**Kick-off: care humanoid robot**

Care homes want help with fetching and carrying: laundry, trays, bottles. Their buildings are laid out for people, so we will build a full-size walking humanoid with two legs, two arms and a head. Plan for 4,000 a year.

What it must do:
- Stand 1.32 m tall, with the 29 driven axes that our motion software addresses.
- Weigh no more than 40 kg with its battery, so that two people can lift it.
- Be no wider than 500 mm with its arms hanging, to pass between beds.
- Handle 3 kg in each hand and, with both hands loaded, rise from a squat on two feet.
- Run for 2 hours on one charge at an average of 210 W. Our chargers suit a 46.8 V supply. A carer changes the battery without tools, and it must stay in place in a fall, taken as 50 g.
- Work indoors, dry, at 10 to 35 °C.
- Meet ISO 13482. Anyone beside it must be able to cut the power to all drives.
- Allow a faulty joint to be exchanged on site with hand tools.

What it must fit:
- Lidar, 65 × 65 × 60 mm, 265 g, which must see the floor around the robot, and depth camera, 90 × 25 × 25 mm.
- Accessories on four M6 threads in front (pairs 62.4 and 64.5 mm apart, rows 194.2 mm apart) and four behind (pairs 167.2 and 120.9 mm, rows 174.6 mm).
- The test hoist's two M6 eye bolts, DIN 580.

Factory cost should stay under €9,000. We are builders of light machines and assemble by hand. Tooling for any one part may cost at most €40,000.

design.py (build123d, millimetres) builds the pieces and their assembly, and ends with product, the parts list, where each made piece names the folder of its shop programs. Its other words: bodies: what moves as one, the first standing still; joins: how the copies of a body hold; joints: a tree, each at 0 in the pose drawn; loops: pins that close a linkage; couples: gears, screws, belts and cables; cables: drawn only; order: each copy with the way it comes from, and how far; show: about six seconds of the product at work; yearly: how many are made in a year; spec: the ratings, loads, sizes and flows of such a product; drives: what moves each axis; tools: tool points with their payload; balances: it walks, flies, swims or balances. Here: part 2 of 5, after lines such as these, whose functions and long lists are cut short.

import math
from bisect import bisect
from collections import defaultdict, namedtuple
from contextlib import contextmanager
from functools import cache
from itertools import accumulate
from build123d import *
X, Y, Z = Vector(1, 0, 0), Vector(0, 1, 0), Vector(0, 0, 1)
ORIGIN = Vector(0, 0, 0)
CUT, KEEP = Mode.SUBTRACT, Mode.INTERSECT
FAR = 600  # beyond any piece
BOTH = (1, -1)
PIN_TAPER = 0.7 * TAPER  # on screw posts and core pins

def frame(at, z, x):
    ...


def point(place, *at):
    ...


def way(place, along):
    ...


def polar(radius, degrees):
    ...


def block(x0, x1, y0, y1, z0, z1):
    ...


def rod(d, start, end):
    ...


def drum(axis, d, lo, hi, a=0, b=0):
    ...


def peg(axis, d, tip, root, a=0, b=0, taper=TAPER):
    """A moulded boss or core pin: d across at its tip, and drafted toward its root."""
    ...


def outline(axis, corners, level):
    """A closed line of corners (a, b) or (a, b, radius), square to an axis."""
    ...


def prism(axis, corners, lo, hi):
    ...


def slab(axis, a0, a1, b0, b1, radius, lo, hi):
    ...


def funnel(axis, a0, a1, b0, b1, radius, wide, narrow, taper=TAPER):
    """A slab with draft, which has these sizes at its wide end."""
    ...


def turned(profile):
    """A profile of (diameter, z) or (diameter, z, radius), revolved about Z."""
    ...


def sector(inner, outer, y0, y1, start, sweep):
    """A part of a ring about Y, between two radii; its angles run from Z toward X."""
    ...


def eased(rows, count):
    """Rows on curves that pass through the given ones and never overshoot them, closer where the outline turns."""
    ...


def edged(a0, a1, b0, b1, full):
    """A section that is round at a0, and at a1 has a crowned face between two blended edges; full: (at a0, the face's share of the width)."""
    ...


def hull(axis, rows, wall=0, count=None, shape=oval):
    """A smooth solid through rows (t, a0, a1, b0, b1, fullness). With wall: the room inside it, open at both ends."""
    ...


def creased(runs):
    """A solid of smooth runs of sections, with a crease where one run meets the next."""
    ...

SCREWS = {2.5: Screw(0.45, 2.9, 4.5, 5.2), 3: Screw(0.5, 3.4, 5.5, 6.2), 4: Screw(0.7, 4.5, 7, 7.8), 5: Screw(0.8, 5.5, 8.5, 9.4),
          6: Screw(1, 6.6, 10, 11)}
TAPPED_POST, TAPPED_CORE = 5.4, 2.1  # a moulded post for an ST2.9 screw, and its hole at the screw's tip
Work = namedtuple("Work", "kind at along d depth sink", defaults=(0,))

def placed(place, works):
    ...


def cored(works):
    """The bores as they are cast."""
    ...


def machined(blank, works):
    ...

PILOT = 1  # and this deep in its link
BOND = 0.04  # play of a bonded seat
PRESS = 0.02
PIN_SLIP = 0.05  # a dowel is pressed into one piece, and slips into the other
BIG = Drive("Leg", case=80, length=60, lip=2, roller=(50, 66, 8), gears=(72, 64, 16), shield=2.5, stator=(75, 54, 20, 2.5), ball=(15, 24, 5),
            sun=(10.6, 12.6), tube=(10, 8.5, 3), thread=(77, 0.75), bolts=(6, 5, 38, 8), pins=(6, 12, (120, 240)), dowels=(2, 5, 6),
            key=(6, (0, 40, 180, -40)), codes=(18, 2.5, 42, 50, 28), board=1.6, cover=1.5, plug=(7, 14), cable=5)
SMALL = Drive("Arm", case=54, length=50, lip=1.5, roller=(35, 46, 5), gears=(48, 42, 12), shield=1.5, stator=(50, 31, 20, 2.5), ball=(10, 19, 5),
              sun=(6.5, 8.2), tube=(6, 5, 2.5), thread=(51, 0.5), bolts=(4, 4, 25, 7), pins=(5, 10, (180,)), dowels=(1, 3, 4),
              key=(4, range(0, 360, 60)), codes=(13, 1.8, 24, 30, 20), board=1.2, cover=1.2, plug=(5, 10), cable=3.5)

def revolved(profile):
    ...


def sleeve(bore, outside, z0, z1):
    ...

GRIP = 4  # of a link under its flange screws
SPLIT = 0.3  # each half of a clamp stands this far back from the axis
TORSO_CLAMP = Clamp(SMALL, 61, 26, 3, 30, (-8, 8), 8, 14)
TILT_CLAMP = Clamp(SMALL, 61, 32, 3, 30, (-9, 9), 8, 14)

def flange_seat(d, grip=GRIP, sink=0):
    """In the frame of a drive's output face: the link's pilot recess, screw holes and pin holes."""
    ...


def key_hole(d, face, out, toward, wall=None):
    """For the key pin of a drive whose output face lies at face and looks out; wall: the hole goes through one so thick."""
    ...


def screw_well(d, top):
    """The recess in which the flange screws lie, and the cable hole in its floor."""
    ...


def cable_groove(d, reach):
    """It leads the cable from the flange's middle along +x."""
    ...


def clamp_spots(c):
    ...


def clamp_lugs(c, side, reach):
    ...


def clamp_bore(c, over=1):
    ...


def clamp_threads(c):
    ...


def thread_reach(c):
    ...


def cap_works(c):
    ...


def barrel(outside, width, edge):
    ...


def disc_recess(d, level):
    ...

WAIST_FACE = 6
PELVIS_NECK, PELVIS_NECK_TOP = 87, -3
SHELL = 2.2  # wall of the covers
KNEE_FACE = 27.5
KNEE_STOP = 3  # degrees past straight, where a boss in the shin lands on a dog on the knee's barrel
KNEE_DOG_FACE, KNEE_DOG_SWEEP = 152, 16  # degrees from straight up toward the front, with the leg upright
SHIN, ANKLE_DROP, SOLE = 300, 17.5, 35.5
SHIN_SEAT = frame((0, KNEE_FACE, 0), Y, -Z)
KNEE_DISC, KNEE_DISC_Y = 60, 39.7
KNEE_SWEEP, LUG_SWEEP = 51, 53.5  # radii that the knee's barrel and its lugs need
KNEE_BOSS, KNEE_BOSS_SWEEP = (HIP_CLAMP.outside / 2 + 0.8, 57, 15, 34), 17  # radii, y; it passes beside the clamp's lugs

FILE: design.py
SHIN_ROWS = [(39, -7, 7, -32, 33.5, 0.8), (37, -14, 14, -35, 37.5, 0.8), (31, -24.5, 24.5, -37, 40.5, 0.82), (18, -35.5, 35.5, -38, 41.3, 0.84),
             (0, -38.5, 40, -38, 41.3, 0.84), (-38, -32.5, 44, -38, 41, (0.84, 0.86)),
             (-80, -37.5, 54, -39, 39.5, (0.8, 0.86)), (-118, -38.5, 56, -38, 38, (0.74, 0.86)), (-155, -34, 53.5, -36.5, 36.5, (0.78, 0.86)),
             (-185, -22, 49.5, -32, 32, (0.74, 0.86)), (-215, -16, 46, -26.5, 26.5, (0.78, 0.86)),
             (-262, -13.5, 44, -26, 26, (0.84, 0.86)), (-314, -12.5, 44, -26, 26, 0.88)]
SHIN_ROOM = [(-30, -24, 70, -33, 24.5, (0.84, 0.95)), (-48, -26, 70, -35.3, 27.5, (0.84, 0.95)), (-62, -31.5, 70, -35.8, 32.5, (0.84, 0.95)),
             (-80, -34.6, 70, -35.8, 36.2, (0.8, 0.95)), (-118, -35.6, 70, -34.9, 34.9, (0.75, 0.95)),
             (-155, -30.8, 70, -34.3, 34.3, (0.83, 0.95)), (-185, -18.7, 70, -29.4, 29.4, (0.78, 0.95)), (-215, -12.8, 70, -21.5, 21.5, (0.82, 0.95)),
             (-252, -11, 70, -20.2, 20.2, (0.86, 0.95))]
SHIN_PARTING = [(34, -38), (34, -143, 10), (41, -156, 10), (41, -181)]  # x, z of the seam with the cover
THIGH_ROOM = [(-24, -20), (-28.5, -48), (-37, -66), (-60, -66), (-60, -20)]  # x, z: where the thigh lies when the knee is folded
FORK_FRONT = [(19, -184, 7), (15, -250, 200), (11, -SHIN)]
FORK_GAP, FORK_WEB_END, ANKLE_BOSS = 20.5, -240, 22
ANKLE_STOPS, ROLL_STOP, HORN_ANGLE = (-51, 31), 16, 60  # degrees of pitch and of roll at the ankle's stops; of the cross's horns from upright
FORK_PAD = (10, 19, 12, FORK_GAP + 1)  # radii, y: inside each cheek, between the horns
CALF_UPPER, CALF_PITCH, CALF_LEAN = (0, -90), 62, 8  # the upper ankle drive; the lower lies this far from it, and leans back
CALF = frame((CALF_UPPER[0], 0, CALF_UPPER[1]), Y, X) * Rot(0, 0, CALF_LEAN)  # x toward the cap, y down the line of the two drives
CALF_DRIVES = [(point(CALF, 0, v, 0).X, point(CALF, 0, v, 0).Z, s) for v, s in ((0, 1), (CALF_PITCH, -1))]  # x, z, and the side to which the output looks
CALF_FACE, CALF_CLAMP_HALF, CALF_CLAMP_OUTSIDE, CALF_SEAT = 24, 11.5, 61, 12
CALF_ROOM = [(0, -30.5), (SMALL.head + 5, -30.5), (SMALL.case + 2, -26.5), (SMALL.case + 2, 26.5), (SMALL.head + 5, 30.5), (0, 30.5)]  # round an ankle drive with its crank and plug
CALF_WINDOW = [(-60, -132), (-30, -132, 3), (-23.5, -159, 30), (-12.5, -179, 4.5), (-60, -179)]  # x, z: the lower drive shows behind the calf
CALF_STATIONS = (-31.5, CALF_PITCH / 2, CALF_PITCH + 31.5)  # a pair of screws above, between and below the drives
CALF_SCREWS = [(v, s * 7) for v in CALF_STATIONS for s in BOTH]
SHIN_COVER_SCREWS = [(-10, v) for v in CALF_STATIONS[1:]]  # x of the head, y in the calf's frame
SHIN_WAY = [(0, 33.8, -68), (-22, 30, -78), (-27, 27.5, -95)]  # of the cable to the ankle drives
CALF_WAY = 32  # the cable from the lower to the upper drive runs this far inboard, between crank and flank
CALF_LEAD = Vector(-0.4, 0, 1).normalized()  # the way in which the lower drive's plug looks
SHIN_PASS, SHIN_SLEEVE = frame(Vector(CALF_DRIVES[1][0], -CALF_FACE - SMALL.lead, CALF_DRIVES[1][1]) + CALF_LEAD * 31, CALF_LEAD, Y), (4, 7, 9)  # in the middle rib
# Three bulkheads tie the cradle to the flanks, and under the last the channel is closed to a box, against twisting
SHIN_RIBS = [(-45, -12, -50, -22), (-45, -6.5, CALF_PITCH / 2 - 4, CALF_PITCH / 2 + 4), (-20, 24, CALF_PITCH + 28, CALF_PITCH + 42)]  # x0, x1, y0, y1 in the calf's frame
SHIN_BOX, SHIN_BOX_WALL, SHIN_BOX_TOP, SHIN_FILLET = 10, 3.5, -190, 8  # x of its front
GUARD_X, GUARD_WALL = 38.2, 1.8  # it is bonded to the front of the shin's fin
GUARD_ROWS = [(-184, 25.2), (-262, 25)]  # z, and half width over its wings
GUARD_SIDE = [(45, -201.8), (35.5, -201.5), (33, -186.5, 2), (20.5, -187, 2), (18.5, -238, 8), (34, -253, 3), (45, -254)]  # x, z
GUARD_NOTCH = (5, -246)  # half width, and z of its top
BUSH, BUSH_LENGTH, BUSH_FLANGE, PIVOT = 10, 5.5, 15, 8  # flanged plain bush 8 x 10 x 5.5
PIVOT_HEAD, PIVOT_SHOULDER, PIVOT_THREAD = 12, 7, 7
SHIM, SHIM_OUTSIDE = 1, 14  # each pivot's; it is peeled to take up the scatter of the cast lugs, and leaves 0.1 of play
SHIN_COVER_ROWS = [(16, 8, 61, -29, 29, (0.6, 0.7)), (-38, 8, 62, -39, 39, (0.6, 0.68)), (-80, 8, 61.5, -39, 39, (0.6, 0.68)),
                   (-125, 8, 59, -37.5, 37.5, (0.6, 0.68)), (-160, 8, 55, -35, 35, (0.6, 0.68)),
                   (-185, 8, 48.5, -27, 27, (0.6, 0.7)), (-203, 8, 43.8, -22, 22, (0.6, 0.72))]
SHIN_COVER_EDGE = [(56, 14, 4), (46, -31, 14), (34.4, -38.4), *((x + 0.4, *c) for x, *c in SHIN_PARTING[1:-1]), (41.4, -183), (38.8, -189), (38.8, -201)]  # x, z


def calf_block(side, reach):
    """The cradle (-1) or the cap (1) of the two ankle drives."""
    with BuildPart() as half:
        add([drum("z", CALF_CLAMP_OUTSIDE, -CALF_CLAMP_HALF, CALF_CLAMP_HALF, 0, v) for v in (0, CALF_PITCH)])
        add([block(0, side * reach, CALF_PITCH / 2 - 10, CALF_PITCH / 2 + 10, -CALF_CLAMP_HALF, CALF_CLAMP_HALF),
             block(0, side * reach, CALF_PITCH + 20, CALF_STATIONS[2] + 5, -CALF_CLAMP_HALF, CALF_CLAMP_HALF),
             block(0, side * min(reach, 14), CALF_STATIONS[0] - 4, -20, -CALF_CLAMP_HALF, CALF_CLAMP_HALF)])
        add(block(side * SPLIT, -side * FAR, -FAR, FAR, -FAR, FAR), mode=CUT)
    return half.part


def shin_works():
    return (placed(SHIN_SEAT, flange_seat(BIG))
            + [Work("ream", Vector(0, FORK_GAP + BUSH_LENGTH - 1, -SHIN), -Y, BUSH, 2 * (FORK_GAP + BUSH_LENGTH - 1))]
            + [w for x, z, s in CALF_DRIVES for w in key_hole(SMALL, (x, s * CALF_FACE, z), Y * s, way(CALF, -X), 3.5)]
            + placed(CALF, [*(Work("cradle", Vector(0, v, 0), -X, SMALL.case, 2 * CALF_CLAMP_HALF + 2) for v in (0, CALF_PITCH)),
                            *(Work("tap", Vector(-SPLIT, *p), -X, 4, 9.1) for p in CALF_SCREWS),
                            *(Work("drill", Vector(x, v, 0), X, SCREWS[3].clear, -x) for x, v in SHIN_COVER_SCREWS)]))


@cache
def shin_casting():
    """A channel, open to the front, that ends in the ankle's fork."""
    cheek, top = KNEE_FACE - PILOT, SHIN_RIBS[2][2]
    pad_front, pad_rear = ANKLE_STOPS[0] + HORN_ANGLE, ANKLE_STOPS[1] - HORN_ANGLE
    with BuildPart() as room:
        add(hull("z", SHIN_ROOM))
        add([CALF * block(*sizes, -FAR, FAR) for sizes in SHIN_RIBS], mode=CUT)
        add(block(-FAR, SHIN_BOX, -FAR, FAR, SHIN_BOX_TOP, -FAR), mode=CUT)
    with BuildPart() as shin:
        add(hull("z", SHIN_ROWS))
        add(prism("y", [(-90, 60), (42, 60), (42, -14, 40), *SHIN_PARTING, *FORK_FRONT, (-90, -SHIN)], -FAR, FAR), mode=KEEP)
        add(room.part, mode=CUT)
        add([slab("z", -9.5, SHIN_BOX - SHIN_BOX_WALL, *sorted((s * 2, s * (FORK_GAP - 1))), 4, SHIN_BOX_TOP - 6, -SHIN) for s in BOTH], mode=CUT)
        add([frame(ORIGIN, Y, X) * turned([(0, cheek), (2 * KNEE_SWEEP, cheek, 5), (2 * KNEE_SWEEP, 18), (2 * LUG_SWEEP, 14, 3), (2 * LUG_SWEEP, -14, 3),
                                          (2 * KNEE_SWEEP, -18), (2 * KNEE_SWEEP, -60), (0, -60)]),
             prism("x", [(cheek, 90), (cheek, -42, 5), (-60, -42), (-60, 90)], -FAR, FAR),
             slab("x", -FORK_GAP, FORK_GAP, FORK_WEB_END, -FAR, SHIN_FILLET, -FAR, FAR)], mode=CUT)
        add(prism("y", THIGH_ROOM, -FAR, 33.6), mode=CUT)
        add([drum("y", ANKLE_BOSS + 1, s * FORK_GAP, s * 28.5, 0, -SHIN) for s in BOTH])
        add([*(frame((x, 0, z), Y, X) * turned(CALF_ROOM) for x, z, _ in CALF_DRIVES), SHIN_PASS * drum("z", SHIN_SLEEVE[1], -5, 13),
             CALF * slab("y", -SPLIT, 90, -29, 29, 15, top - 5, CALF_PITCH + 38)], mode=CUT)
        add(prism("y", CALF_WINDOW, -FAR, FAR), mode=CUT)
        add([CALF * calf_block(-1, 15), block(-35.6, -20, -4.5, 4.5, -88, -128),
             prism("y", [(8, -195), (14, -196), (24, -203), (GUARD_X, -203), (GUARD_X, -238), (8, -238)], -3, 3)])
        add([sector(*KNEE_BOSS, KNEE_DOG_FACE + KNEE_STOP, KNEE_BOSS_SWEEP),
             *(Pos(0, 0, -SHIN) * sector(*FORK_PAD[:2], *(s * y for y in FORK_PAD[2:]), pad_rear, pad_front - pad_rear) for s in BOTH)])
        add([*cored(shin_works()), *(drum("y", PIVOT_HEAD + 2.5, s * (FORK_GAP + BUSH_LENGTH - 1), s * 40, 0, -SHIN) for s in BOTH)], mode=CUT)
        add([SHIN_SEAT * screw_well(BIG, 30), SHIN_SEAT * cable_groove(BIG, 26),
             slab("z", -3.5, 3.5, 20, SHIN_WAY[0][1] + 2.3, 3, -20, SHIN_WAY[0][2] - 10),
             SHIN_SEAT * disc_recess(KNEE_DISC, KNEE_DISC_Y - KNEE_FACE), *(CALF * drum("x", 6.4, x, -FAR, v, 0) for x, v in SHIN_COVER_SCREWS)],
            mode=CUT)
    return shin.part


def make_shin():
    return machined(shin_casting(), shin_works())


def calf_cap_works():
    return [*(Work("bore", Vector(0, v, CALF_CLAMP_HALF + 1), -Z, SMALL.case, 2 * CALF_CLAMP_HALF + 2) for v in (0, CALF_PITCH)),
            *(Work("drill", Vector(CALF_SEAT, *p), -X, SCREWS[4].clear, CALF_SEAT) for p in CALF_SCREWS),
            *(Work("drill", Vector(CALF_SEAT, v, 0), -X, SCREWS[3].clear, CALF_SEAT) for _, v in SHIN_COVER_SCREWS)]


@cache
def calf_cap_casting():
    with BuildPart() as cap:
        add(calf_block(1, CALF_SEAT))
        add([*cored(calf_cap_works()), *(block(CALF_SEAT, FAR, v - 3.7, v + 3.7, -FAR, FAR) for v in CALF_STATIONS)], mode=CUT)
    return cap.part


def make_calf_cap():
    return machined(calf_cap_casting(), calf_cap_works())


def shin_cover_body(wall=0.0):
    rows = [(18, *SHIN_COVER_ROWS[0][1:]), *SHIN_COVER_ROWS[1:-1], (-205, *SHIN_COVER_ROWS[-1][1:])] if wall else SHIN_COVER_ROWS
    return CALF.inverse() * hull("z", rows, wall, shape=edged)


def make_shin_cover():
    """In the calf's frame, so that it leaves its mould along its posts."""
    with BuildPart() as posts:
        add([peg("x", TAPPED_POST, CALF_SEAT, 90, v, 0, PIN_TAPER) for _, v in SHIN_COVER_SCREWS])
        add(shin_cover_body(SHELL / 2) + block(0, 33, 0, 104, -6, 6), mode=KEEP)
    with BuildPart() as cover:
        add(shin_cover_body())
        add(shin_cover_body(SHELL), mode=CUT)
        add(CALF.inverse() * prism("y", [(90, SHIN_COVER_EDGE[0][1]), *SHIN_COVER_EDGE, (90, SHIN_COVER_EDGE[-1][1])], -FAR, FAR), mode=KEEP)
        add(posts.part)
        add([peg("x", TAPPED_CORE, CALF_SEAT + 12, CALF_SEAT - 1, v, 0, PIN_TAPER) for _, v in SHIN_COVER_SCREWS], mode=CUT)
    return cover.part


def guard_body(wall=0.0):
    def section(z, half):
        front, half = GUARD_X + GUARD_WALL - wall, half - wall
        side = [(10, half + 0.5), (front - 0.9, half, 5.5 - wall), (front, 6, 60)]
        return outline("z", side + [(x, -y, *r) for x, y, *r in side[::-1]], z)
    return Solid.make_loft([section(*row) for row in GUARD_ROWS], ruled=True)


def make_ankle_guard():
    """A crowned shell that wraps round the rods."""
    half, top = GUARD_NOTCH
    with BuildPart() as guard:
        add(guard_body())
        add(guard_body(GUARD_WALL), mode=CUT)
        add(prism("y", GUARD_SIDE, -FAR, FAR), mode=KEEP)
        add(prism("x", [(-half, top, 4), (half, top, 4), (half + 3, top - 20), (-half - 3, top - 20)], 30, FAR), mode=CUT)
    return guard.part


# ---------------------------------------------------------------- Cranks, rods and pivots

ANKLE_CRANK, WAIST_CRANK, CRANK_THICKNESS = 36, 24, 6
CRANK_HOLE, CRANK_MOUTH = 11, 14.5  # for the cable that leaves the drive; it bends away over the countersink
BALL, EYE, EYE_WIDTH, STUD, STUD_COLLAR, STUD_NECK = 11, 15.5, 3.6, 6, 11, (5.5, 7.5)  # of a rod end; the neck at the ball and at the collar
STAND_OFF, STUD_THREAD = 7, 6  # of a stud in a crank: the ball from the face, and the thread's length
LONG_STAND_OFF, LONG_STUD_THREAD = 9, 7.5  # of one in the foot or in the waist's rod bracket
EYE_REACH, ROD_D, ROD_THREAD = 10, 6, 8
ANKLE_RODS, WAIST_ROD = (205, 144), 49.5  # between the balls


def crank_outline(throw):
    return [(0, SMALL.head / 2 + 1.5), (throw, 6.5)]  # two circles: x, radius


def crank_works(throw):
    top = CRANK_THICKNESS - PILOT
    return [*flange_seat(SMALL, top, 9), Work("drill", Vector(0, 0, top), -Z, CRANK_HOLE, CRANK_THICKNESS, CRANK_MOUTH),
            Work("tap through", Vector(throw, 0, top), -Z, STUD, CRANK_THICKNESS)]


def crank_blank(throw):
    (_, hub), (_, tip) = crank_outline(throw)
    lean = math.degrees(math.acos((hub - tip) / throw))
    (hx, hy), (tx, ty) = polar(hub, lean), polar(tip, lean)
    with BuildPart() as crank:
        with BuildSketch(Plane.XY.offset(-PILOT)):
            Circle(hub)
            Polygon((hx, hy), (hx, -hy), (throw + tx, -ty), (throw + tx, ty), align=None)
            with Locations((throw, 0)):
                Circle(tip)
        extrude(amount=CRANK_THICKNESS)
    return crank.part


def make_crank(throw):
    return machined(crank_blank(throw), crank_works(throw))


def make_rod_eye():
    """The ball's centre is the origin, the shank points along +x."""
    with BuildPart() as eye:
        Cylinder(EYE / 2, EYE_WIDTH)
        add([rod(4, (BALL / 2 + 1, 0, 0), (EYE_REACH + ROD_THREAD - 1.5, 0, 0)), rod(ROD_D, (EYE_REACH - 1.2, 0, 0), (EYE_REACH, 0, 0))])
        Sphere(BALL / 2 + 0.03, mode=CUT)
    return eye.part


def make_ball_stud(stand_off, length):
    """The neck flares into the collar: 270 MPa at the drive's peak torque."""
    (thin, thick), collar = STUD_NECK, 1 - stand_off
    with BuildPart() as stud:
        Sphere(BALL / 2)
        add(block(-9, 9, -9, 9, 3.6, 9), mode=CUT)
        add(turned([(0, 0), (thin, 0), (thin, -4.5), (thick, collar, 1), (STUD_COLLAR, collar), (STUD_COLLAR, -stand_off), (STUD, -stand_off),
                    (STUD, -stand_off - length), (0, -stand_off - length)]))
    return stud.part


def rod_works(length):
    return [Work("tap", Vector(0, 0, EYE_REACH), Z, 4, ROD_THREAD), Work("tap", Vector(0, 0, length - EYE_REACH), -Z, 4, ROD_THREAD)]


def make_rod(length):
    with BuildPart() as bar:
        with BuildSketch(Plane.XY.offset(EYE_REACH)):
            Circle(ROD_D / 2)
        extrude(amount=length - 2 * EYE_REACH)
    return machined(bar.part, rod_works(length))


def make_bush():
    return revolved([(PIVOT + 0.04, 0), (BUSH_FLANGE, 0), (BUSH_FLANGE, 1), (BUSH + 2 * PRESS, 1), (BUSH + 2 * PRESS, BUSH_LENGTH - 0.6),
                     (BUSH - 0.5, BUSH_LENGTH), (PIVOT + 0.04, BUSH_LENGTH)])

def make_shim():
    return sleeve(PIVOT + 0.1, SHIM_OUTSIDE, 0, SHIM)


def make_cable_sleeve(bore, outside, length):
    return sleeve(bore, outside, 0, length)


def make_liner(bore, outside, length):
    """A cable's bush; its rim lies on z = 0."""
    return turned([(bore, 1, 0.9), (outside + 2, 1), (outside + 2, 0), (outside, 0), (outside, -length), (bore, -length, 0.6)])


def make_pivot(shoulder):
    """A low-head shoulder screw; z = 0 is its shoulder."""
    with BuildPart() as pivot:
        add(turned([(0, -PIVOT_THREAD), (6, -PIVOT_THREAD), (6, 0), (PIVOT - 0.02, 0), (PIVOT - 0.02, shoulder), (PIVOT_HEAD, shoulder),
                    (PIVOT_HEAD, shoulder + 2.5), (0, shoulder + 2.5)]))
        with BuildSketch(Plane.XY.offset(shoulder + 2.5)):
            RegularPolygon(2, 6, major_radius=False)
        extrude(amount=-3, mode=CUT)
    return pivot.part


# ---------------------------------------------------------------- Ankle cross and foot
# X is the ankle's roll axis.

FOOT_LUG, FOOT_LUG_REAR = 13, 21
CROSS_HALF, CROSS_LENGTH, CROSS_STOCK = FORK_GAP - SHIM - 1.1, FOOT_LUG - SHIM - 1.1, 0.8
CROSS_NECK = (10, 7, 6)  # half lengths at the roll arm and at the pitch arm, and half width
HORN_REACH, HORN_Y, HORN_HEEL = 18, (12, 18), (6, ANKLE_DROP - 8)  # a plate at each end of the cross's pitch arm; half length and z of its flat heel
SADDLE_HALF, SADDLE_Y, SADDLE_GAP = 3, 19.5, 10  # a bulkhead in the foot, on whose shoulders the heels land in roll; half widths
FOOT_EYE = (31, 17, 13.5)
PAD, PLATE = 4, 5
PLATE_TOP = PAD + PLATE - SOLE
SHOE_WALL, WELT = 3, -21  # z of the edge over the shoe's upright rim
SHOE_ROWS = [(WELT, -66, 139, 32.5, 37), (-15, -65.2, 128, 32, 35.3), (-6, -63, 103, 31.2, 33), (5, -58, 77, 29.6, 30.3), (20, -49, 49, 26, 26.5)]  # z, heel, toe, half widths there
SHOE_LEDGE, TOE_BUMPER, TONGUE_SLIT = 0.8, (85, -26), (56, 1.6)  # the upper stands back from the rim; x where the bumper starts, z of its top; x of the slit's end, its width
SHOE_COLLAR = [(-80, 12), (-44, 12, 12), (-24, 4, 12), (-9, -3, 14), (9, -3, 14), (30, 17, 8), (80, 17), (80, 40), (-80, 40)]


def last(heel, toe, back, front):
    """The outline of a foot."""
    half = [(heel, back - 3, back - 6), (0.3 * heel + 0.7 * toe, front + 1.5, 0.7 * (toe - heel)), (toe, 0.66 * front, 0.6 * front)]
    return [(x, -y, r) for x, y, r in half] + half[::-1]


SOLE_OUTLINE = last(*SHOE_ROWS[0][1:])
FOOT_OUTLINE = last(*(v + inset for v, inset in zip(SHOE_ROWS[0][1:], (3.6, -3.6, -3.6, -3.6))))


def ankle_cross_works():
    return [Work("ream", Vector(CROSS_LENGTH, 0, 0), -X, BUSH, 2 * CROSS_LENGTH),
            *(Work("seat", Vector(s * (CROSS_LENGTH + CROSS_STOCK), 0, 0), -X * s, 17, CROSS_STOCK) for s in BOTH),
            *(Work("seat", Vector(0, s * (CROSS_HALF + CROSS_STOCK), ANKLE_DROP), -Y * s, 16, CROSS_STOCK) for s in BOTH),
            *(Work("tap", Vector(0, s * CROSS_HALF, ANKLE_DROP), -Y * s, 6, PIVOT_THREAD + 1.5) for s in BOTH)]


@cache
def ankle_cross_casting():
    (root, top, side), (rise, reach) = CROSS_NECK, polar(HORN_REACH, HORN_ANGLE)
    half = [(reach, ANKLE_DROP + rise, 0.5), (reach, ANKLE_DROP, 4), (*HORN_HEEL, 2)]
    horns = [(0, ANKLE_DROP), *half, *((-x, z, r) for x, z, r in half[::-1])]
    with BuildPart() as cross:
        add([drum("x", 16, -CROSS_LENGTH - CROSS_STOCK, CROSS_LENGTH + CROSS_STOCK),
             drum("y", 15, -CROSS_HALF - CROSS_STOCK, CROSS_HALF + CROSS_STOCK, 0, ANKLE_DROP),
             prism("y", [(-root, 0), (root, 0), (top, ANKLE_DROP), (-top, ANKLE_DROP)], -side, side)])
        add([prism("y", horns, *(s * y for y in HORN_Y)) for s in BOTH])
    return cross.part


def make_ankle_cross():
    return machined(ankle_cross_casting(), ankle_cross_works())


def foot_works():
    x, y, z = FOOT_EYE
    return [Work("ream", Vector(-FOOT_LUG_REAR, 0, 0), X, PIVOT, FOOT_LUG_REAR - FOOT_LUG),
            Work("tap", Vector(FOOT_LUG, 0, 0), X, 6, PIVOT_THREAD + 1.5),
            Work("tap through", Vector(x, y - LONG_STAND_OFF, z), -Y, STUD, 2 * (y - LONG_STAND_OFF))]


@cache
def foot_casting():
    x, y, z = FOOT_EYE
    shoulder = lambda at: (HORN_HEEL[1] - at * math.sin(math.radians(ROLL_STOP))) / math.cos(math.radians(ROLL_STOP))
    half = [(SADDLE_Y, PLATE_TOP), (SADDLE_Y, shoulder(SADDLE_Y)), (SADDLE_GAP, shoulder(SADDLE_GAP), 1), (SADDLE_GAP, -SADDLE_GAP - 1, SADDLE_GAP - 1)]
    with BuildPart() as foot:
        add(prism("z", FOOT_OUTLINE, PAD - SOLE, PLATE_TOP))
        add(prism("x", [(-14, PLATE_TOP), (14, PLATE_TOP), (7, 8.5, 6.5), (-7, 8.5, 6.5)], -FOOT_LUG_REAR, -FOOT_LUG))
        add(prism("y", [(FOOT_LUG, PLATE_TOP), (24, PLATE_TOP), (x + 6.5, z - 8, 10), (x + 6.5, z + 6.5, 6), (x - 6.5, z + 6.5, 6), (FOOT_LUG + 5, 8),
                        (FOOT_LUG, 8)], LONG_STAND_OFF - y, y - LONG_STAND_OFF))
        add([prism("y", [(20, PLATE_TOP), (125, PLATE_TOP), (125, PLATE_TOP + 2), (20, -6)], s * 4, s * 7.5) for s in BOTH]
            + [prism("y", [(-55, PLATE_TOP), (-15, PLATE_TOP), (-15, -11), (-55, PLATE_TOP + 2)], -2, 2)])
        add(prism("x", half + [(-a, *rest) for a, *rest in half[::-1]], -SADDLE_HALF, SADDLE_HALF))
    return foot.part


def make_foot():
    return machined(foot_casting(), foot_works())


def shoe_body(wall, past=0.0):
    rows = [(z, heel + wall, toe - wall * share, back - wall, front - wall)
            for (z, heel, toe, back, front), share in zip(SHOE_ROWS, (1, 2.6, 3, 2.6, 1.6))]
    section = lambda z, *sizes: outline("z", last(*sizes), z)
    upper = [section(*row) for row in eased([*rows[:-1], (rows[-1][0] + past, *rows[-1][1:])], 9)]
    return creased([[section(PAD - SOLE - past, *rows[0][1:]), upper[0]], upper])


def make_shoe():
    with BuildPart() as shoe:
        add(prism("z", last(*(v + s * SHOE_LEDGE for v, s in zip(SHOE_ROWS[0][1:], (-1, 1, 1, 1)))), PAD - SOLE, TOE_BUMPER[1]))
        add(block(TOE_BUMPER[0], -FAR, -FAR, FAR, -FAR, FAR), mode=CUT)
        add([prism("z", SOLE_OUTLINE, PAD - SOLE, WELT - 1), shoe_body(SHOE_LEDGE)])
        add(shoe_body(SHOE_WALL, 0.5), mode=CUT)
        add([prism("y", SHOE_COLLAR, -FAR, FAR), block(0, TONGUE_SLIT[0], -TONGUE_SLIT[1] / 2, TONGUE_SLIT[1] / 2, 0, FAR)], mode=CUT)
    return shoe.part


def make_sole():
    with BuildPart() as sole:
        add(prism("z", SOLE_OUTLINE, 0, PAD))
    return sole.part


# ---------------------------------------------------------------- Waist
# The yoke is drawn about the pelvis' origin, the cross and the torso about the middle of the cross.

WAIST_RISE = 44
YOKE_DISC, YOKE_TOP = 72, 18
YOKE_SEAT = frame((0, 0, WAIST_FACE), Z, X)
WAIST_CROSS = (19.9, 15.4, 7)  # half length, half width, half height
LUG_RADIUS, LUG_FOOT = 9, 12.5
WAIST_LINER = (8.6, 11, 2 * WAIST_CROSS[2])  # bore, outside, length
WAIST_EYE = (26, 28, -1)  # of a rod's lower ball, from the cross
WAIST_RING, WAIST_RING_LEVEL, WAIST_RING_SCREW, WAIST_RING_LUG = (85, 9), 9.5, 40.5, 6  # outside, and height of its bore; z of the bore's middle; its screws from the axis
WAIST_SKIRT = (BIG.case + 1.2, PELVIS_NECK_TOP + 0.8 - WAIST_RING_LEVEL)  # under the bore it hangs over the waist drive: inside, and level of its rim
TILT_AT, TILT_FACE = (42, 45), 14  # y, z of a tilt drive's axis, x of its output face
# The rod bracket stands in front of the balls: x to the robot's left, y up, z forward from the yoke's face.
ROD_BRACKET_AT, ROD_BRACKET, ROD_EAR = frame((WAIST_EYE[0] + LONG_STAND_OFF, 0, 0), X, Y), 10, 6.5  # its thickness, and the radius of its ears
ROD_BRACKET_CHAMFER = 1.2  # on its back, for the rods as they lean forward
ROD_BRACKET_SCREWS, ROD_BRACKET_GRIP = [(s * 22.5, -23) for s in BOTH], 4.8
ROD_BRACKET_DOWELS, ROD_BRACKET_DOWEL = [(s * 11, -24.6) for s in BOTH], (5, 14)
YOKE_SILL = WAIST_RING_LEVEL + WAIST_RING[1] / 2 + 0.4 - WAIST_RISE  # what overhangs the ring ends here
YOKE_BOSS = (15, 16.5, 27.5, -15)  # behind each of the bracket's screws: x of its back, y0, y1, z of its top
# Outside the controller's range the torso's floor lands on the rod bracket in front, and on a ledge of the yoke behind.
FRONT_STOP, REAR_STOP = -20, (-35.5, 6, -12.4)  # z of the bracket's bar; x, half width, z of the yoke's ledge


def lug_span(half):
    return half + SHIM + 1.1, half + SHIM + 0.1 + BUSH_LENGTH


def yoke_works():
    outer, (pin, length) = lug_span(WAIST_CROSS[0])[1], ROD_BRACKET_DOWEL
    return [*placed(YOKE_SEAT, flange_seat(BIG)), Work("ream", Vector(outer, 0, WAIST_RISE), -X, BUSH, 2 * outer),
            *placed(Pos(0, 0, WAIST_RISE) * ROD_BRACKET_AT, [*(Work("tap", Vector(*p, 0), -Z, 5, 12.5) for p in ROD_BRACKET_SCREWS),
                                                             *(Work("dowel", Vector(*p, 0), -Z, pin, length / 2) for p in ROD_BRACKET_DOWELS)])]


@cache
def yoke_casting():
    inner, outer = lug_span(WAIST_CROSS[0])
    floor, face = WAIST_FACE + GRIP - 1, ROD_BRACKET_AT.position.X
    (back, y0, y1, top), (rear, half, ledge) = YOKE_BOSS, REAR_STOP
    lug = [(-LUG_FOOT, floor), (LUG_FOOT, floor), (LUG_FOOT, YOKE_TOP), (LUG_RADIUS - 0.5, WAIST_RISE + LUG_RADIUS + 0.5, 9),
           (0.5 - LUG_RADIUS, WAIST_RISE + LUG_RADIUS + 0.5, 9), (-LUG_FOOT, YOKE_TOP)]
    lug_side = [(inner, floor), (inner + 10.5, floor), (inner + 10.5, YOKE_TOP + 2), (inner + 8, WAIST_RISE - 7), (inner + 7, WAIST_RISE + 12),
                (inner, WAIST_RISE + 12)]
    boss = [(back - 4, YOKE_SILL), (face, YOKE_SILL), (face, top), (back + 2, top, 4)]
    with BuildPart() as yoke:
        add(turned([(0, WAIST_FACE - PILOT), (YOKE_DISC, WAIST_FACE - PILOT, 1), (YOKE_DISC, YOKE_TOP, 2), (0, YOKE_TOP)]))
        with Locations((0, 0, WAIST_RISE)):
            add([prism("y", boss, s * y0, s * y1) for s in BOTH])
            add(block(inner + 2, face, -y0, y0, YOKE_SILL, FRONT_STOP - 3))
            add(prism("y", [(-inner - 3, YOKE_SILL), (rear, YOKE_SILL), (rear, ledge, 1.5), (-inner - 3, ledge)], -half, half))
        add([YOKE_SEAT * screw_well(BIG, YOKE_TOP - WAIST_FACE + 3), block(face, FAR, -FAR, FAR, WAIST_RING_LEVEL + WAIST_RING[1] / 2, FAR)], mode=CUT)
        add([prism("x", lug, 0, s * FAR) & prism("y", [(s * u, v) for u, v in lug_side], -FAR, FAR) for s in BOTH])
        add([YOKE_SEAT * drum("z", SCREWS[5].pocket, GRIP, FAR, *p) for p in BIG.bolt_places()]
            + [drum("x", PIVOT_HEAD + 1, s * outer, s * FAR, 0, WAIST_RISE) for s in BOTH], mode=CUT)
    return yoke.part


def make_yoke():
    return machined(yoke_casting(), yoke_works())


def rod_bracket_works():
    (_, y, z), top = WAIST_EYE, ROD_BRACKET
    return [*(Work("tap through", Vector(s * y, z, top), -Z, STUD, top) for s in BOTH),
            *(Work("ream", Vector(*p, top), -Z, ROD_BRACKET_DOWEL[0] + PIN_SLIP, top) for p in ROD_BRACKET_DOWELS),
            *(Work("drill", Vector(*p, top), -Z, SCREWS[5].clear, top) for p in ROD_BRACKET_SCREWS),
            *(Work("seat", Vector(*p, top), -Z, SCREWS[5].pocket, top - ROD_BRACKET_GRIP) for p in ROD_BRACKET_SCREWS)]


def rod_bracket_blank():
    """A U whose ears hold the rods' lower balls. It is waisted, to pass through the torso's floor as the waist rolls."""
    _, y, z = WAIST_EYE
    half = [(y - ROD_EAR, FRONT_STOP, 6), (y - ROD_EAR, z + ROD_EAR, ROD_EAR), (y + ROD_EAR, z + ROD_EAR, ROD_EAR), (y + ROD_EAR, z - 7, 10),
            (y + 0.5, FRONT_STOP + 2, 10), (y + 0.5, YOKE_SILL, 5)]
    with BuildPart() as bracket:
        add(prism("z", half + [(-a, b, r) for a, b, r in half[::-1]], 0, ROD_BRACKET))
        chamfer(bracket.faces().sort_by(Axis.Z)[0].edges(), ROD_BRACKET_CHAMFER)
    return bracket.part


def make_rod_bracket():
    return machined(rod_bracket_blank(), rod_bracket_works())


def waist_ring_works():
    height = WAIST_RING[1]
    return [Work("bore", Vector(0, 0, height / 2 + 1), -Z, YOKE_DISC, height + 2),
            Work("drill", Vector(WAIST_RING_LUG, -WAIST_RING_SCREW, 0), -X, SCREWS[3].clear, WAIST_RING_LUG),
            Work("tap through", Vector(0, WAIST_RING_SCREW, 0), X, 3, WAIST_RING_LUG)]


@cache
def waist_ring_casting():
    """Two of these halves clamp round the yoke, and cover the waist drive's face."""
    (outside, height), (inside, rim) = WAIST_RING, WAIST_SKIRT
    with BuildPart() as half:
        add([turned([(0, -height / 2), (inside, -height / 2), (inside, rim), (outside, rim), (outside, 1.5, 3), (outside - 7, height / 2, 1), (0, height / 2)]),
             *(drum("x", 7.8, 0, WAIST_RING_LUG, s * WAIST_RING_SCREW) for s in BOTH)])
        add([block(SPLIT, -FAR, -FAR, FAR, -FAR, FAR), *cored(waist_ring_works()),
             *(drum("x", SCREWS[3].pocket, WAIST_RING_LUG, FAR, s * WAIST_RING_SCREW) for s in BOTH)], mode=CUT)
    return half.part


def make_waist_ring():
    return machined(waist_ring_casting(), waist_ring_works())


def waist_cross_works():
    length, width, height = WAIST_CROSS
    return [Work("drill", Vector(0, 0, height), -Z, WAIST_LINER[1], 2 * height),
            *(Work("tap through", v * s * reach, -v * s, 6, reach - 4) for s in BOTH for v, reach in ((X, length), (Y, width)))]


def waist_cross_outline():
    length, width, _ = WAIST_CROSS
    quarter = [(length, 7), (7, 7, 4.5), (7, width)]
    half = quarter + [(-c[0], *c[1:]) for c in quarter[::-1]]
    return half + [(c[0], -c[1], *c[2:]) for c in half[::-1]]


def waist_cross_blank():
    with BuildPart() as cross:
        add(prism("z", waist_cross_outline(), -WAIST_CROSS[2], WAIST_CROSS[2]))
    return cross.part


def make_waist_cross():
    return machined(waist_cross_blank(), waist_cross_works())


# ---------------------------------------------------------------- Torso frame

FLOOR, FLOOR_TOP = 7, 11
FLOOR_HALF = [(59.5, 0, 200), (56.5, 56, 5), (42, 70.5, 6), (-34, 71, 16), (-51, 52, 25)]
FLOOR_OUTLINE = FLOOR_HALF + [(x, -y, r) for x, y, r in FLOOR_HALF[:0:-1]]
WINDOW_REAR, WINDOW_FRONT, WINDOW_HALF, FLOOR_TONGUE = -32, 50.5, 38, (44, 8)  # the floor's window; x and half width of the tongue that lands on the front stop
COAMING, COAMING_TOP, FLOOR_RIB_TOP = 3.5, 24, 17.2  # a wall along the window's front and rear, and a rib along each side, bear the stops' load
BAY = (-32, 56, 77, 205)  # the battery bay's tube: x0, x1, z0, z1
BAY_WALL, BAY_ENDS = 4, (-82, 84)
BAY_FEET = [(x, s * 62) for x in (40, -21) for s in BOTH]
BAY_ROOF = [(x, y) for x in (-20, 20) for y in (-31, 31)]
SHELL_FEET = [(x, s * y) for x, y in ((47, 54), (-44, 26)) for s in BOTH]
TILT_REAR, TILT_FRONT, WEB_FRONT = -24, 8, 3  # x of the cradles' ends; lugs and webs stand back for the rods
TILT_CLAMPS = [frame(((TILT_REAR + TILT_FRONT) / 2, s * TILT_AT[0], TILT_AT[1]), -X, Z) for s in BOTH]
TRUNK_WAY = 5.5  # half width of the leg cable's way between the cradles
SHOULDER_AT, SHOULDER_TILT, SHOULDER_FACE = (100, 248), 16, 2  # y, z on the shoulder pitch axis; its output face lies this far further out
SHOULDERS = [Pos(0, s * SHOULDER_AT[0], SHOULDER_AT[1]) * Rot(s * SHOULDER_TILT, 0, 0) for s in BOTH]
BEAM_CLAMPS = [place * frame((0, -s * 22, 0), Y * s, X) for s, place in zip(BOTH, SHOULDERS)]
TROUGH, TROUGH_ENDS, TROUGH_END_WALL = 64, (10, 60), 5  # the half tube that carries a shoulder's cradle; its ends, inward along the axis
BEAM_TOP, NECK_POST, NECK_X, NECK_POST_TOP = 284, 30, 2, 336
NECK_SCREWS, NECK_BORE, NECK_TOP = (314, 328), 16, Pos(NECK_X, 0, NECK_POST_TOP)
NECK_CUP, NECK_SOCKET, NECK_PLUG = (12, 6), 14, 7  # the connector that mates as the head goes on: its cup's diameter and depth; its ends below and above the post's top
ROOF = 293.5
# The robot hangs by two M6 eye bolts (DIN 580, 75 kg each). Their bosses stand just proud of the back, under labels
LIFTING_POINTS, LIFTING_BOSS, LIFTING_TOP, LIFTING_THREAD = [(-7, s * 76) for s in BOTH], 13, ROOF + 0.5, 13
CHEST_SCREW, BACK_SCREW = (43.5, 268), (24, 270)  # y, z
SPEAKER_AT, SPEAKER = (0, 245), 40


def torso_base_works():
    outer = lug_span(WAIST_CROSS[1])[1]
    return [*(w for place in TILT_CLAMPS for w in placed(place, [clamp_bore(TILT_CLAMP), *clamp_threads(TILT_CLAMP)])),
            *(w for s in BOTH for w in key_hole(SMALL, (TILT_FACE, s * TILT_AT[0], TILT_AT[1]), X, -Z)),
            Work("ream", Vector(0, outer, 0), -Y, BUSH, 2 * outer),
            *(Work("drill", Vector(*p, FLOOR), Z, SCREWS[3].clear, FLOOR_TOP - FLOOR) for p in SHELL_FEET)]


@cache
def torso_base_casting():
    """The floor, the lugs of the pitch axis, and the cradles of the two tilt drives."""
    inner, outer = lug_span(WAIST_CROSS[1])
    lug = [(TILT_REAR, 36), (WEB_FRONT, 36), (WEB_FRONT, 9), (LUG_RADIUS, 3.5, 6), (LUG_RADIUS, -LUG_RADIUS, 8.5), (-5, -LUG_RADIUS, 8.5),
           (TILT_REAR, 22)]
    tie = [(TILT_REAR + 0.5, 25.5), (-11, 21, 4), (-11, 34, 12), (-17, TILT_AT[1]), (TILT_REAR + 0.5, TILT_AT[1])]
    web = [(inner, 8), (outer, 8), (39.5, FLOOR_TOP - 1), (39.5, 22), (12, 38), (12, 24), (inner, 15)]
    (tongue, tip), side, rear, front = FLOOR_TONGUE, WINDOW_HALF + 1, WINDOW_REAR - COAMING - 0.5, WINDOW_FRONT + COAMING
    window = [(WINDOW_REAR, WINDOW_HALF, 8), (WINDOW_FRONT, WINDOW_HALF, 2), (WINDOW_FRONT, tip + 5, 2), (tongue, tip, 2)]
    rib = [(rear, side), (front - 1, side), (front - 1, side + 8), (38, side + 9), (TILT_FRONT + 4, side + 19), (TILT_REAR, side + 19), (rear, side + 10)]
    coaming = [(side + 2, FLOOR_TOP - 1), (side + 2, FLOOR_RIB_TOP), (side - 6, FLOOR_RIB_TOP), (20, COAMING_TOP, 10)]
    with BuildPart() as base:
        for place in TILT_CLAMPS:
            add([place * barrel(TILT_CLAMP.outside, TILT_CLAMP.width, 1.5),
                 *(place * boss for boss in clamp_lugs(TILT_CLAMP, -1, thread_reach(TILT_CLAMP)))])
        add([prism("y", tie, -20, 20), slab("y", TILT_FRONT - 3.2, TILT_FRONT - 0.2, 27, TILT_AT[1] + 2, 1.4, -20, 20)])  # their edges are round, for the cable between them
        add(block(-FAR, FAR, -FAR, FAR, TILT_AT[1] - SPLIT, FAR), mode=CUT)
        add(prism("z", FLOOR_OUTLINE, FLOOR, FLOOR_TOP))
        add(prism("z", window + [(x, -y, r) for x, y, r in window[::-1]], 0, FLOOR_TOP), mode=CUT)
        add([prism("x", coaming + [(-y, *c) for y, *c in coaming[::-1]], x, x + COAMING) for x in (rear, WINDOW_FRONT)])
        add(prism("y", [(tongue + 1, FLOOR_TOP), (WINDOW_FRONT, FLOOR_TOP), (WINDOW_FRONT, FLOOR_RIB_TOP)], 2 - tip, tip - 2))
        for s in BOTH:
            add([prism("y", lug, s * inner, s * outer), prism("x", [(s * y, z) for y, z in web], WEB_FRONT - 15, WEB_FRONT - 0.5),
                 prism("z", [(x, s * y) for x, y in rib], FLOOR_TOP - 1, FLOOR_RIB_TOP)])
        add(cored(torso_base_works()), mode=CUT)
    return base.part


def make_torso_base():
    return machined(torso_base_casting(), torso_base_works())


def tilt_bridge_works():
    return [*(w for place in TILT_CLAMPS for w in placed(place, cap_works(TILT_CLAMP))),
            *(Work("tap", Vector(*p, BAY[2]), -Z, 4, 9.5) for p in BAY_FEET)]


@cache
def tilt_bridge_casting():
    """It caps both tilt drives, and carries the battery bay on two rails."""
    (front, side), (rear, _) = BAY_FEET[0], BAY_FEET[2]
    rail = [(rear - 5.5, BAY[2]), (front + 5.5, BAY[2]), (front + 5.5, BAY[2] - 13.5), (TILT_FRONT, BAY[2] - 17), (rear - 5.5, BAY[2] - 17)]
    with BuildPart() as bridge:
        for place in TILT_CLAMPS:
            add([place * barrel(TILT_CLAMP.outside, TILT_CLAMP.width, 1.5), *(place * boss for boss in clamp_lugs(TILT_CLAMP, 1, TILT_CLAMP.seat))])
        add([block(x - 2, x + 2, -side, side, TILT_AT[1] + 14, BAY[2] - 1) for x in (TILT_REAR + 1.5, TILT_FRONT - 1.5)]
            + [block(TILT_REAR, TILT_FRONT, -TRUNK_WAY - 14, TRUNK_WAY + 14, TILT_AT[1] + 14, TILT_AT[1] + 18)])
        add([prism("y", rail, s * (side - 5), s * (side + 5)) for s in BOTH])
        add([block(-FAR, FAR, -FAR, FAR, TILT_AT[1] + SPLIT, -FAR),
             *(place * drum("z", SMALL.case + 1, s * (TILT_CLAMP.width / 2 + 1), s * 30) for place in TILT_CLAMPS for s in BOTH)], mode=CUT)
        add([*cored(tilt_bridge_works()),
             *(place * drum("x", SCREWS[3].pocket, TILT_CLAMP.seat, FAR, *p) for place in TILT_CLAMPS for p in clamp_spots(TILT_CLAMP))], mode=CUT)
    return bridge.part


def make_tilt_bridge():
    return machined(tilt_bridge_casting(), tilt_bridge_works())


POWER_BOARD = (120, 50, 1.6)
POWER_BOARD_AT, POWER_BOARD_HOLES, STANDOFF = (0, 109), [(a * 55, b * 20) for a in BOTH for b in BOTH], 5
PLUG_HEIGHT = 11
# length along the cable, width, and where the key lies: no plug fits another kind's socket
PLUGS = {"Harness plug": (11, 11, 0), "Battery plug": (13, 13, 0), "Trunk plug": (11, 24, 0), "Computer plug": (11, 9, 2), "Data plug": (6, 22, 0)}
# x, y on the power board, the angle at which the cable leaves, and the plug
SOCKETS = {"battery": (52, -4.5, 0, "Battery plug"), "legs": (0, -17, -90, "Trunk plug"), "left tilt": (-TILT_AT[0], -17, -90, "Harness plug"),
           "right tilt": (TILT_AT[0], -17, -90, "Harness plug"), "left arm": (-52, -4.5, 180, "Harness plug"), "right arm": (52, 9, 0, "Harness plug"),
           "main": (-6.5, 18, 90, "Computer plug"), "vision": (30.5, 18, 90, "Computer plug"), "data": (-38, 19.5, 90, "Data plug")}
COMPUTER, COMPUTER_EAR, COMPUTER_GAP = (68, 60, 19), 3.5, 1  # nylon washers keep its heat off the battery's bay
COMPUTER_AT, COMPUTER_HOLES = [(s * 36, 170) for s in BOTH], [(s * 29, -s * 25) for s in BOTH]
FAN, FAN_THICKNESS, FAN_HOLES = 40, 10, [(s * 16, s * 16) for s in BOTH]
COMPUTER_LID, FIN_SLOTS, FIN_PITCH, FIN_SLOT = BAY[0] - COMPUTER_GAP - COMPUTER[2], 11, 2.4, (1.5, 11)  # x of the lids; a slot's width and depth
LATCH_X, LATCH_Y, LATCH_HOLE = 16, 67.5, 25
SOCKET_Z = 156  # above the middle, so that a battery put in upside down can't make contact
BAY_END, BAY_END_AT = (BAY[1] - BAY[0], 44, 3), frame(((BAY[0] + BAY[1]) / 2, BAY_ENDS[0], SOCKET_Z), -Y, X)  # a plate across the bay's closed end
BAY_END_SCREWS = [(s * (BAY_END[0] - BAY_WALL) / 2, 0) for s in BOTH]
SOCKET, SOCKET_SCREWS, SOCKET_EAR = (24, 10, 8), [(s * 17, 0) for s in BOTH], 3  # the battery's; its length, its height, and how far it stands into the bay
BLADES = [(s * x, width) for x, width in ((7.5, 6), (2.5, 3)) for s in BOTH]  # x and width: plus and minus, and between them the fuel gauge's pair


def bay_works():
    x0, x1, z0, z1 = BAY
    rear = [(POWER_BOARD_AT[0] + a, POWER_BOARD_AT[1] + b) for a, b in POWER_BOARD_HOLES] + [(y - a, z + b) for y, z in COMPUTER_AT
        for a, b in COMPUTER_HOLES]
    return [*(w for p in BAY_FEET
              for w in (Work("drill", Vector(*p, z0 + BAY_WALL), -Z, SCREWS[4].clear, BAY_WALL, 9), Work("drill", Vector(*p, z1), -Z, 10, BAY_WALL))),
            *(Work("tap through", Vector(*p, z1), -Z, 4, BAY_WALL) for p in BAY_ROOF),
            *(Work("tap through", Vector(x0, *p), X, 3, BAY_WALL) for p in rear),
            *(Work("drill", Vector(LATCH_X, LATCH_Y, z), along, LATCH_HOLE, BAY_WALL) for z, along in ((z0, Z), (z1, -Z))),
            *placed(BAY_END_AT, [Work("tap", Vector(*p, 0), -Z, 2.5, 7) for p in BAY_END_SCREWS])]


def make_bay():
    x0, x1, z0, z1 = BAY
    with BuildPart() as bay:
        with BuildSketch(Plane.XZ.offset(-BAY_ENDS[1])):
            with Locations(((x0 + x1) / 2, (z0 + z1) / 2)):
                RectangleRounded(x1 - x0, z1 - z0, BAY_WALL + 1)
                RectangleRounded(x1 - x0 - 2 * BAY_WALL, z1 - z0 - 2 * BAY_WALL, 1, mode=CUT)
        extrude(amount=BAY_ENDS[1] - BAY_ENDS[0])
    return machined(bay.part, bay_works())


def socket_room(play, lo, hi):
    return slab("z", -SOCKET[0] / 2 - play, SOCKET[0] / 2 + play, -SOCKET[1] / 2 - play, SOCKET[1] / 2 + play, 1, lo, hi)


def bay_end_works():
    return [*(Work("tap through", Vector(*p, BAY_END[2]), -Z, 3, BAY_END[2]) for p in SOCKET_SCREWS),
            *(Work("drill", Vector(*p, BAY_END[2]), -Z, SCREWS[2.5].clear, BAY_END[2], 5.6) for p in BAY_END_SCREWS)]


def bay_end_blank():
    with BuildPart() as end:
        with BuildSketch():
            RectangleRounded(BAY_END[0] + 4, BAY_END[1], 3)
            RectangleRounded(SOCKET[0] + 0.6, SOCKET[1] + 0.6, 1, mode=CUT)
        extrude(amount=BAY_END[2])
    return end.part


def make_bay_end():
    return machined(bay_end_blank(), bay_end_works())


def blades():
    """The pack's poles, in the frame of the bay's end."""
    return [block(x - 0.4, x + 0.4, -width / 2, width / 2, -SOCKET[2] - 1, -SOCKET[2] + 5.5) for x, width in BLADES]


def make_battery_socket():
    plate = BAY_END[2]
    with BuildPart() as socket:
        add([socket_room(0, -SOCKET[2], plate + 7), slab("z", -21, 21, -4, 4, 3, plate, plate + SOCKET_EAR)])
        chamfer(socket.faces().sort_by(Axis.Z)[0].edges(), 0.8)
        add([prism("y", [(x - 1.2, -SOCKET[2]), (x + 1.2, -SOCKET[2]), (x, 2 - SOCKET[2])], -width / 2 - 0.6, width / 2 + 0.6)
             for x, width in BLADES], mode=CUT)  # the slots' mouths
        add([*blades(), *(drum("z", SCREWS[3].clear, 0, FAR, *p) for p in SOCKET_SCREWS)], mode=CUT)
    return socket.part


def beam_works():
    return [*(w for place in BEAM_CLAMPS for w in placed(place, [clamp_bore(TORSO_CLAMP), *clamp_threads(TORSO_CLAMP)])),
            *(w for s, place in zip(BOTH, SHOULDERS) for w in placed(place, key_hole(SMALL, Y * s * SHOULDER_FACE, Y * s, -X, 5))),
            *(Work("drill", Vector(*p, BAY[3] + 6), -Z, SCREWS[4].clear, 6) for p in BAY_ROOF),
            *(Work("tap", Vector(*p, LIFTING_TOP), -Z, 6, LIFTING_THREAD) for p in LIFTING_POINTS),
            *(Work("tap through", Vector(NECK_X - NECK_POST / 2, 0, z), X, 3, 7.5) for z in NECK_SCREWS),
            *(Work("drill", Vector(-10, s * CHEST_SCREW[0], CHEST_SCREW[1]), X, SCREWS[3].clear, 10) for s in BOTH),
            Work("drill", Vector(MICROPHONE_AT[0], 0, MICROPHONE_AT[1]), -X, 4, 9), Work("drill", Vector(-10, 0, BAY[3] + 10), X, 5, 10),
            *(Work("tap through", Vector(-10, s * BACK_SCREW[0], BACK_SCREW[1]), X, 3, 10) for s in BOTH)]


@cache
def beam_casting():
    """It carries the shoulder pitch drives, the lifting points, the speaker and the neck. Each cradle is the end of a trough that grows out of web and foot."""
    (outer, inner), half = TROUGH_ENDS, LIFTING_BOSS / 2
    web = [(-44, BAY[3]), (44, BAY[3]), (52, 262), (68, 268), (74, 278), (30, BEAM_TOP), (-30, BEAM_TOP), (-74, 278), (-68, 268), (-52, 262)]
    with BuildPart() as beam:
        for place in BEAM_CLAMPS:
            add([place * barrel(TORSO_CLAMP.outside, TORSO_CLAMP.width, 1.5),
                 *(place * boss for boss in clamp_lugs(TORSO_CLAMP, -1, thread_reach(TORSO_CLAMP)))])
        add([place * drum("y", TROUGH, -s * outer, -s * inner) for s, place in zip(BOTH, SHOULDERS)])
        add([prism("x", web, -10, -SPLIT), *(block(-20, -SPLIT, s * 36, s * 80, BAY[3], BAY[3] + 16) for s in BOTH)])
        add([prism("z", [(half, y - half), (x - half, y - half, half), (x - half, y + half, half), (half, y + half)], SHOULDER_AT[1], LIFTING_TOP)
             for x, y in LIFTING_POINTS])
        add([block(-SPLIT, FAR, -FAR, FAR, -FAR, FAR), block(-FAR, FAR, -FAR, FAR, 0, BAY[3]), *cored(beam_works())], mode=CUT)
        for s, place in zip(BOTH, SHOULDERS):
            add([place * drum("y", SMALL.case + 1.5, -s * 35.5, -s * (inner - TROUGH_END_WALL)),
                 place * slab("x", *sorted((-s * 44, -s * (inner - TROUGH_END_WALL - 0.5))), -7, 7, 3, -20, -FAR)], mode=CUT)  # for the arm's plug
        add([slab("z", -27, 27, -38, 38, 6, BAY[3], BAY[3] + 6), drum("z", NECK_POST, BEAM_TOP - 6, NECK_POST_TOP, NECK_X),
             drum("z", NECK_POST + 8, BEAM_TOP - 6, BEAM_TOP, NECK_X),
             block(NECK_X, MICROPHONE_AT[0], -5, 5, BEAM_TOP, MICROPHONE_AT[1] + 4)])
        add([drum("z", NECK_BORE, BEAM_TOP - 16, FAR, NECK_X), slab("x", -8, 8, BEAM_TOP - 17, BEAM_TOP - 6.5, 3, -FAR, FAR),
             drum("x", SPEAKER - 4, -FAR, FAR, *SPEAKER_AT)], mode=CUT)
    return beam.part


def make_beam():
    return machined(beam_casting(), beam_works())


def neck_cup(play):
    """A flat keys it."""
    d, depth = NECK_CUP
    return drum("z", d - 2 * play, play - depth, 1) - block(d / 2 - 1.5 - play, FAR, -FAR, FAR, -FAR, FAR)


def make_neck_socket():
    with BuildPart() as socket:
        add(drum("z", NECK_BORE - BOND, -NECK_SOCKET, 0))
        add([neck_cup(0), turned([(0, 0), (NECK_CUP[0] + 2, 0), (NECK_CUP[0] - 3, -2.5), (0, -2.5)])], mode=CUT)
    return socket.part


def make_neck_plug():
    with BuildPart() as plug:
        add([drum("z", NECK_BORE - BOND, 0.5, NECK_PLUG), neck_cup(0.1)])
    return plug.part


def make_board_plug(length, width, key):
    """It stands on z = 0; its cable leaves along +x."""
    with BuildPart() as plug:
        add(slab("z", -length / 2, length / 2, -width / 2, width / 2, 1.5, 0, PLUG_HEIGHT))
        add(block(-length, 1 - length / 2, key - 1, key + 1, 4, FAR), mode=CUT)
    return plug.part


def make_spacer(outside, length):
    return sleeve(3.2, outside, 0, length)


def make_computer():
    """A module under a finned lid, with two ears."""
    length, width, height = COMPUTER
    with BuildPart() as module:
        add(slab("z", -length / 2, length / 2, -width / 2, width / 2, 3, 0, height))
        add([drum("z", 9, COMPUTER_EAR, FAR, *p) for p in COMPUTER_HOLES] + [drum("z", SCREWS[3].clear, 0, FAR, *p) for p in COMPUTER_HOLES]
            + [drum("z", 3, height - 7, FAR, *p) for p in FAN_HOLES], mode=CUT)
        with GridLocations(0, FIN_PITCH, 1, FIN_SLOTS):
            add(block(-FAR, FAR, -FIN_SLOT[0] / 2, FIN_SLOT[0] / 2, height - FIN_SLOT[1], FAR), mode=CUT)
    return module.part

def make_fan(size, hole):
    """Frame and impeller as one piece"""
    with BuildPart() as fan:
        add(slab("z", -size / 2, size / 2, -size / 2, size / 2, 0.075 * size, 0, FAN_THICKNESS))
        add([drum("z", 0.95 * size, 0, FAR), *(drum("z", hole, 0, FAR, a * 0.4 * size, b * 0.4 * size) for a in BOTH for b in BOTH)], mode=CUT)
        add([drum("z", size / 2, 0, FAN_THICKNESS - 1), block(-0.49 * size, 0.49 * size, -1, 1, 0, 1.2),
             *(Rot(0, 0, k * 72) * Pos(0, 0, 5) * Rot(35, 0, 0) * block(0.2 * size, 0.45 * size, -size / 8, size / 8, -0.5, 0.5) for k in range(5))])
    return fan.part


def make_speaker():
    return revolved([(0, -13), (22, -13), (22, -6), (SPEAKER - 5, 0), (SPEAKER, 0), (SPEAKER, 2.5), (SPEAKER - 6, 2.5), (14, -2), (0, -1)])


def make_sensor():
    with BuildPart() as sensor:
        add(slab("z", -10, 10, -10, 10, 2, 0, 6))
    return sensor.part


# ---------------------------------------------------------------- Battery
# 182 x 120 x 80; it slides in from the left.

BATTERY_Y, BATTERY_WALL, BATTERY_PLAY = (-80, 102), 2, 0.4
BATTERY = (BAY[0] + BAY_WALL + BATTERY_PLAY, BAY[1] - BAY_WALL - BATTERY_PLAY, BAY[2] + BAY_WALL + 0.1, BAY[3] - BAY_WALL - BATTERY_PLAY)
BATTERY_MIDDLE = ((BATTERY[0] + BATTERY[1]) / 2, (BATTERY[2] + BATTERY[3]) / 2)
BATTERY_LID = 86  # y of the joint between case and face
CELL, CELL_LENGTH, CELL_ROWS = 21, 70, (5, 5, 5, 5, 5, 1)
BATTERY_TAPER, NOSE_CHAMFER = 0.0095, 1.2
BARB, BARB_WIDTH, BARB_RAMP = 2.5, 20, (62, 73)  # how far it reaches into the bay's hole; y where its ramp starts and ends
TONGUE_WIDTH, TONGUE_ROOT = 30, 44
HOLDER_END, PACK_PAD = 74, (2, 96, 2.4, 2)  # y where the cells' holders end; width, length, free and fitted thickness of the pads behind them
GUIDE_PLAY, GUIDE_GAP, GUIDE_ENDS, GUIDE_LIP = 0.2, 0.12, (-64, -56), 1  # y where the guide's seat and its ramp end
KEY, KEY_TRAVEL = (24, 20, 36), 6.5  # a release key's width, and its edges from the battery's middle
KEY_ARM = (BATTERY_LID - 0.5, BATTERY_LID + 2.5)  # y of the faces of its arm
KEYS = [Pos(LATCH_X, 0, BATTERY_MIDDLE[1]) * Rot(0, turn, 0) for turn in (0, 180)]


def battery_body(wall=0.0):
    x0, x1, z0, z1 = BATTERY
    return funnel("y", x0 + wall, x1 - wall, z0 + wall, z1 - wall, 4 - wall, BATTERY_LID, BATTERY_Y[0] + wall, BATTERY_TAPER)


def battery_room(wall):
    with BuildPart() as room:
        add(battery_body(wall))
        fillet(room.faces().sort_by(Axis.Y)[0].edges(), BATTERY_WALL / 2)
    return room.part


def battery_slots():
    """They free the two latch tongues."""
    slot = ((0, TONGUE_ROOT), (2, TONGUE_ROOT), (2.6, BATTERY_LID + 2), (-0.6, BATTERY_LID + 2))
    return [prism("z", [(LATCH_X + s * (TONGUE_WIDTH / 2 + a), y) for a, y in slot], 0, FAR) for s in BOTH]


def barb_room():
    """A barb's back is as round as its hole in the bay."""
    return drum("z", LATCH_HOLE - 0.8, 0, FAR, LATCH_X, LATCH_Y)


def make_battery_case():
    (z0, z1), (start, end) = BATTERY[2:], BARB_RAMP
    with BuildPart() as case:
        add(battery_body())
        chamfer(case.faces().sort_by(Axis.Y)[0].edges(), NOSE_CHAMFER)
        add([battery_room(BATTERY_WALL), BAY_END_AT * socket_room(0.5, -20, 0), *battery_slots()], mode=CUT)
        add([prism("x", [(start, z - s * 0.5), (BATTERY_LID, z - s * 0.5), (BATTERY_LID, wall + s * (BARB + 0.15)), (end, wall + s * BARB)],
                   LATCH_X - BARB_WIDTH / 2, LATCH_X + BARB_WIDTH / 2) & barb_room()
             for s, z, wall in ((-1, z0, BAY[2] + BAY_WALL), (1, z1, BAY[3] - BAY_WALL))])
    return case.part
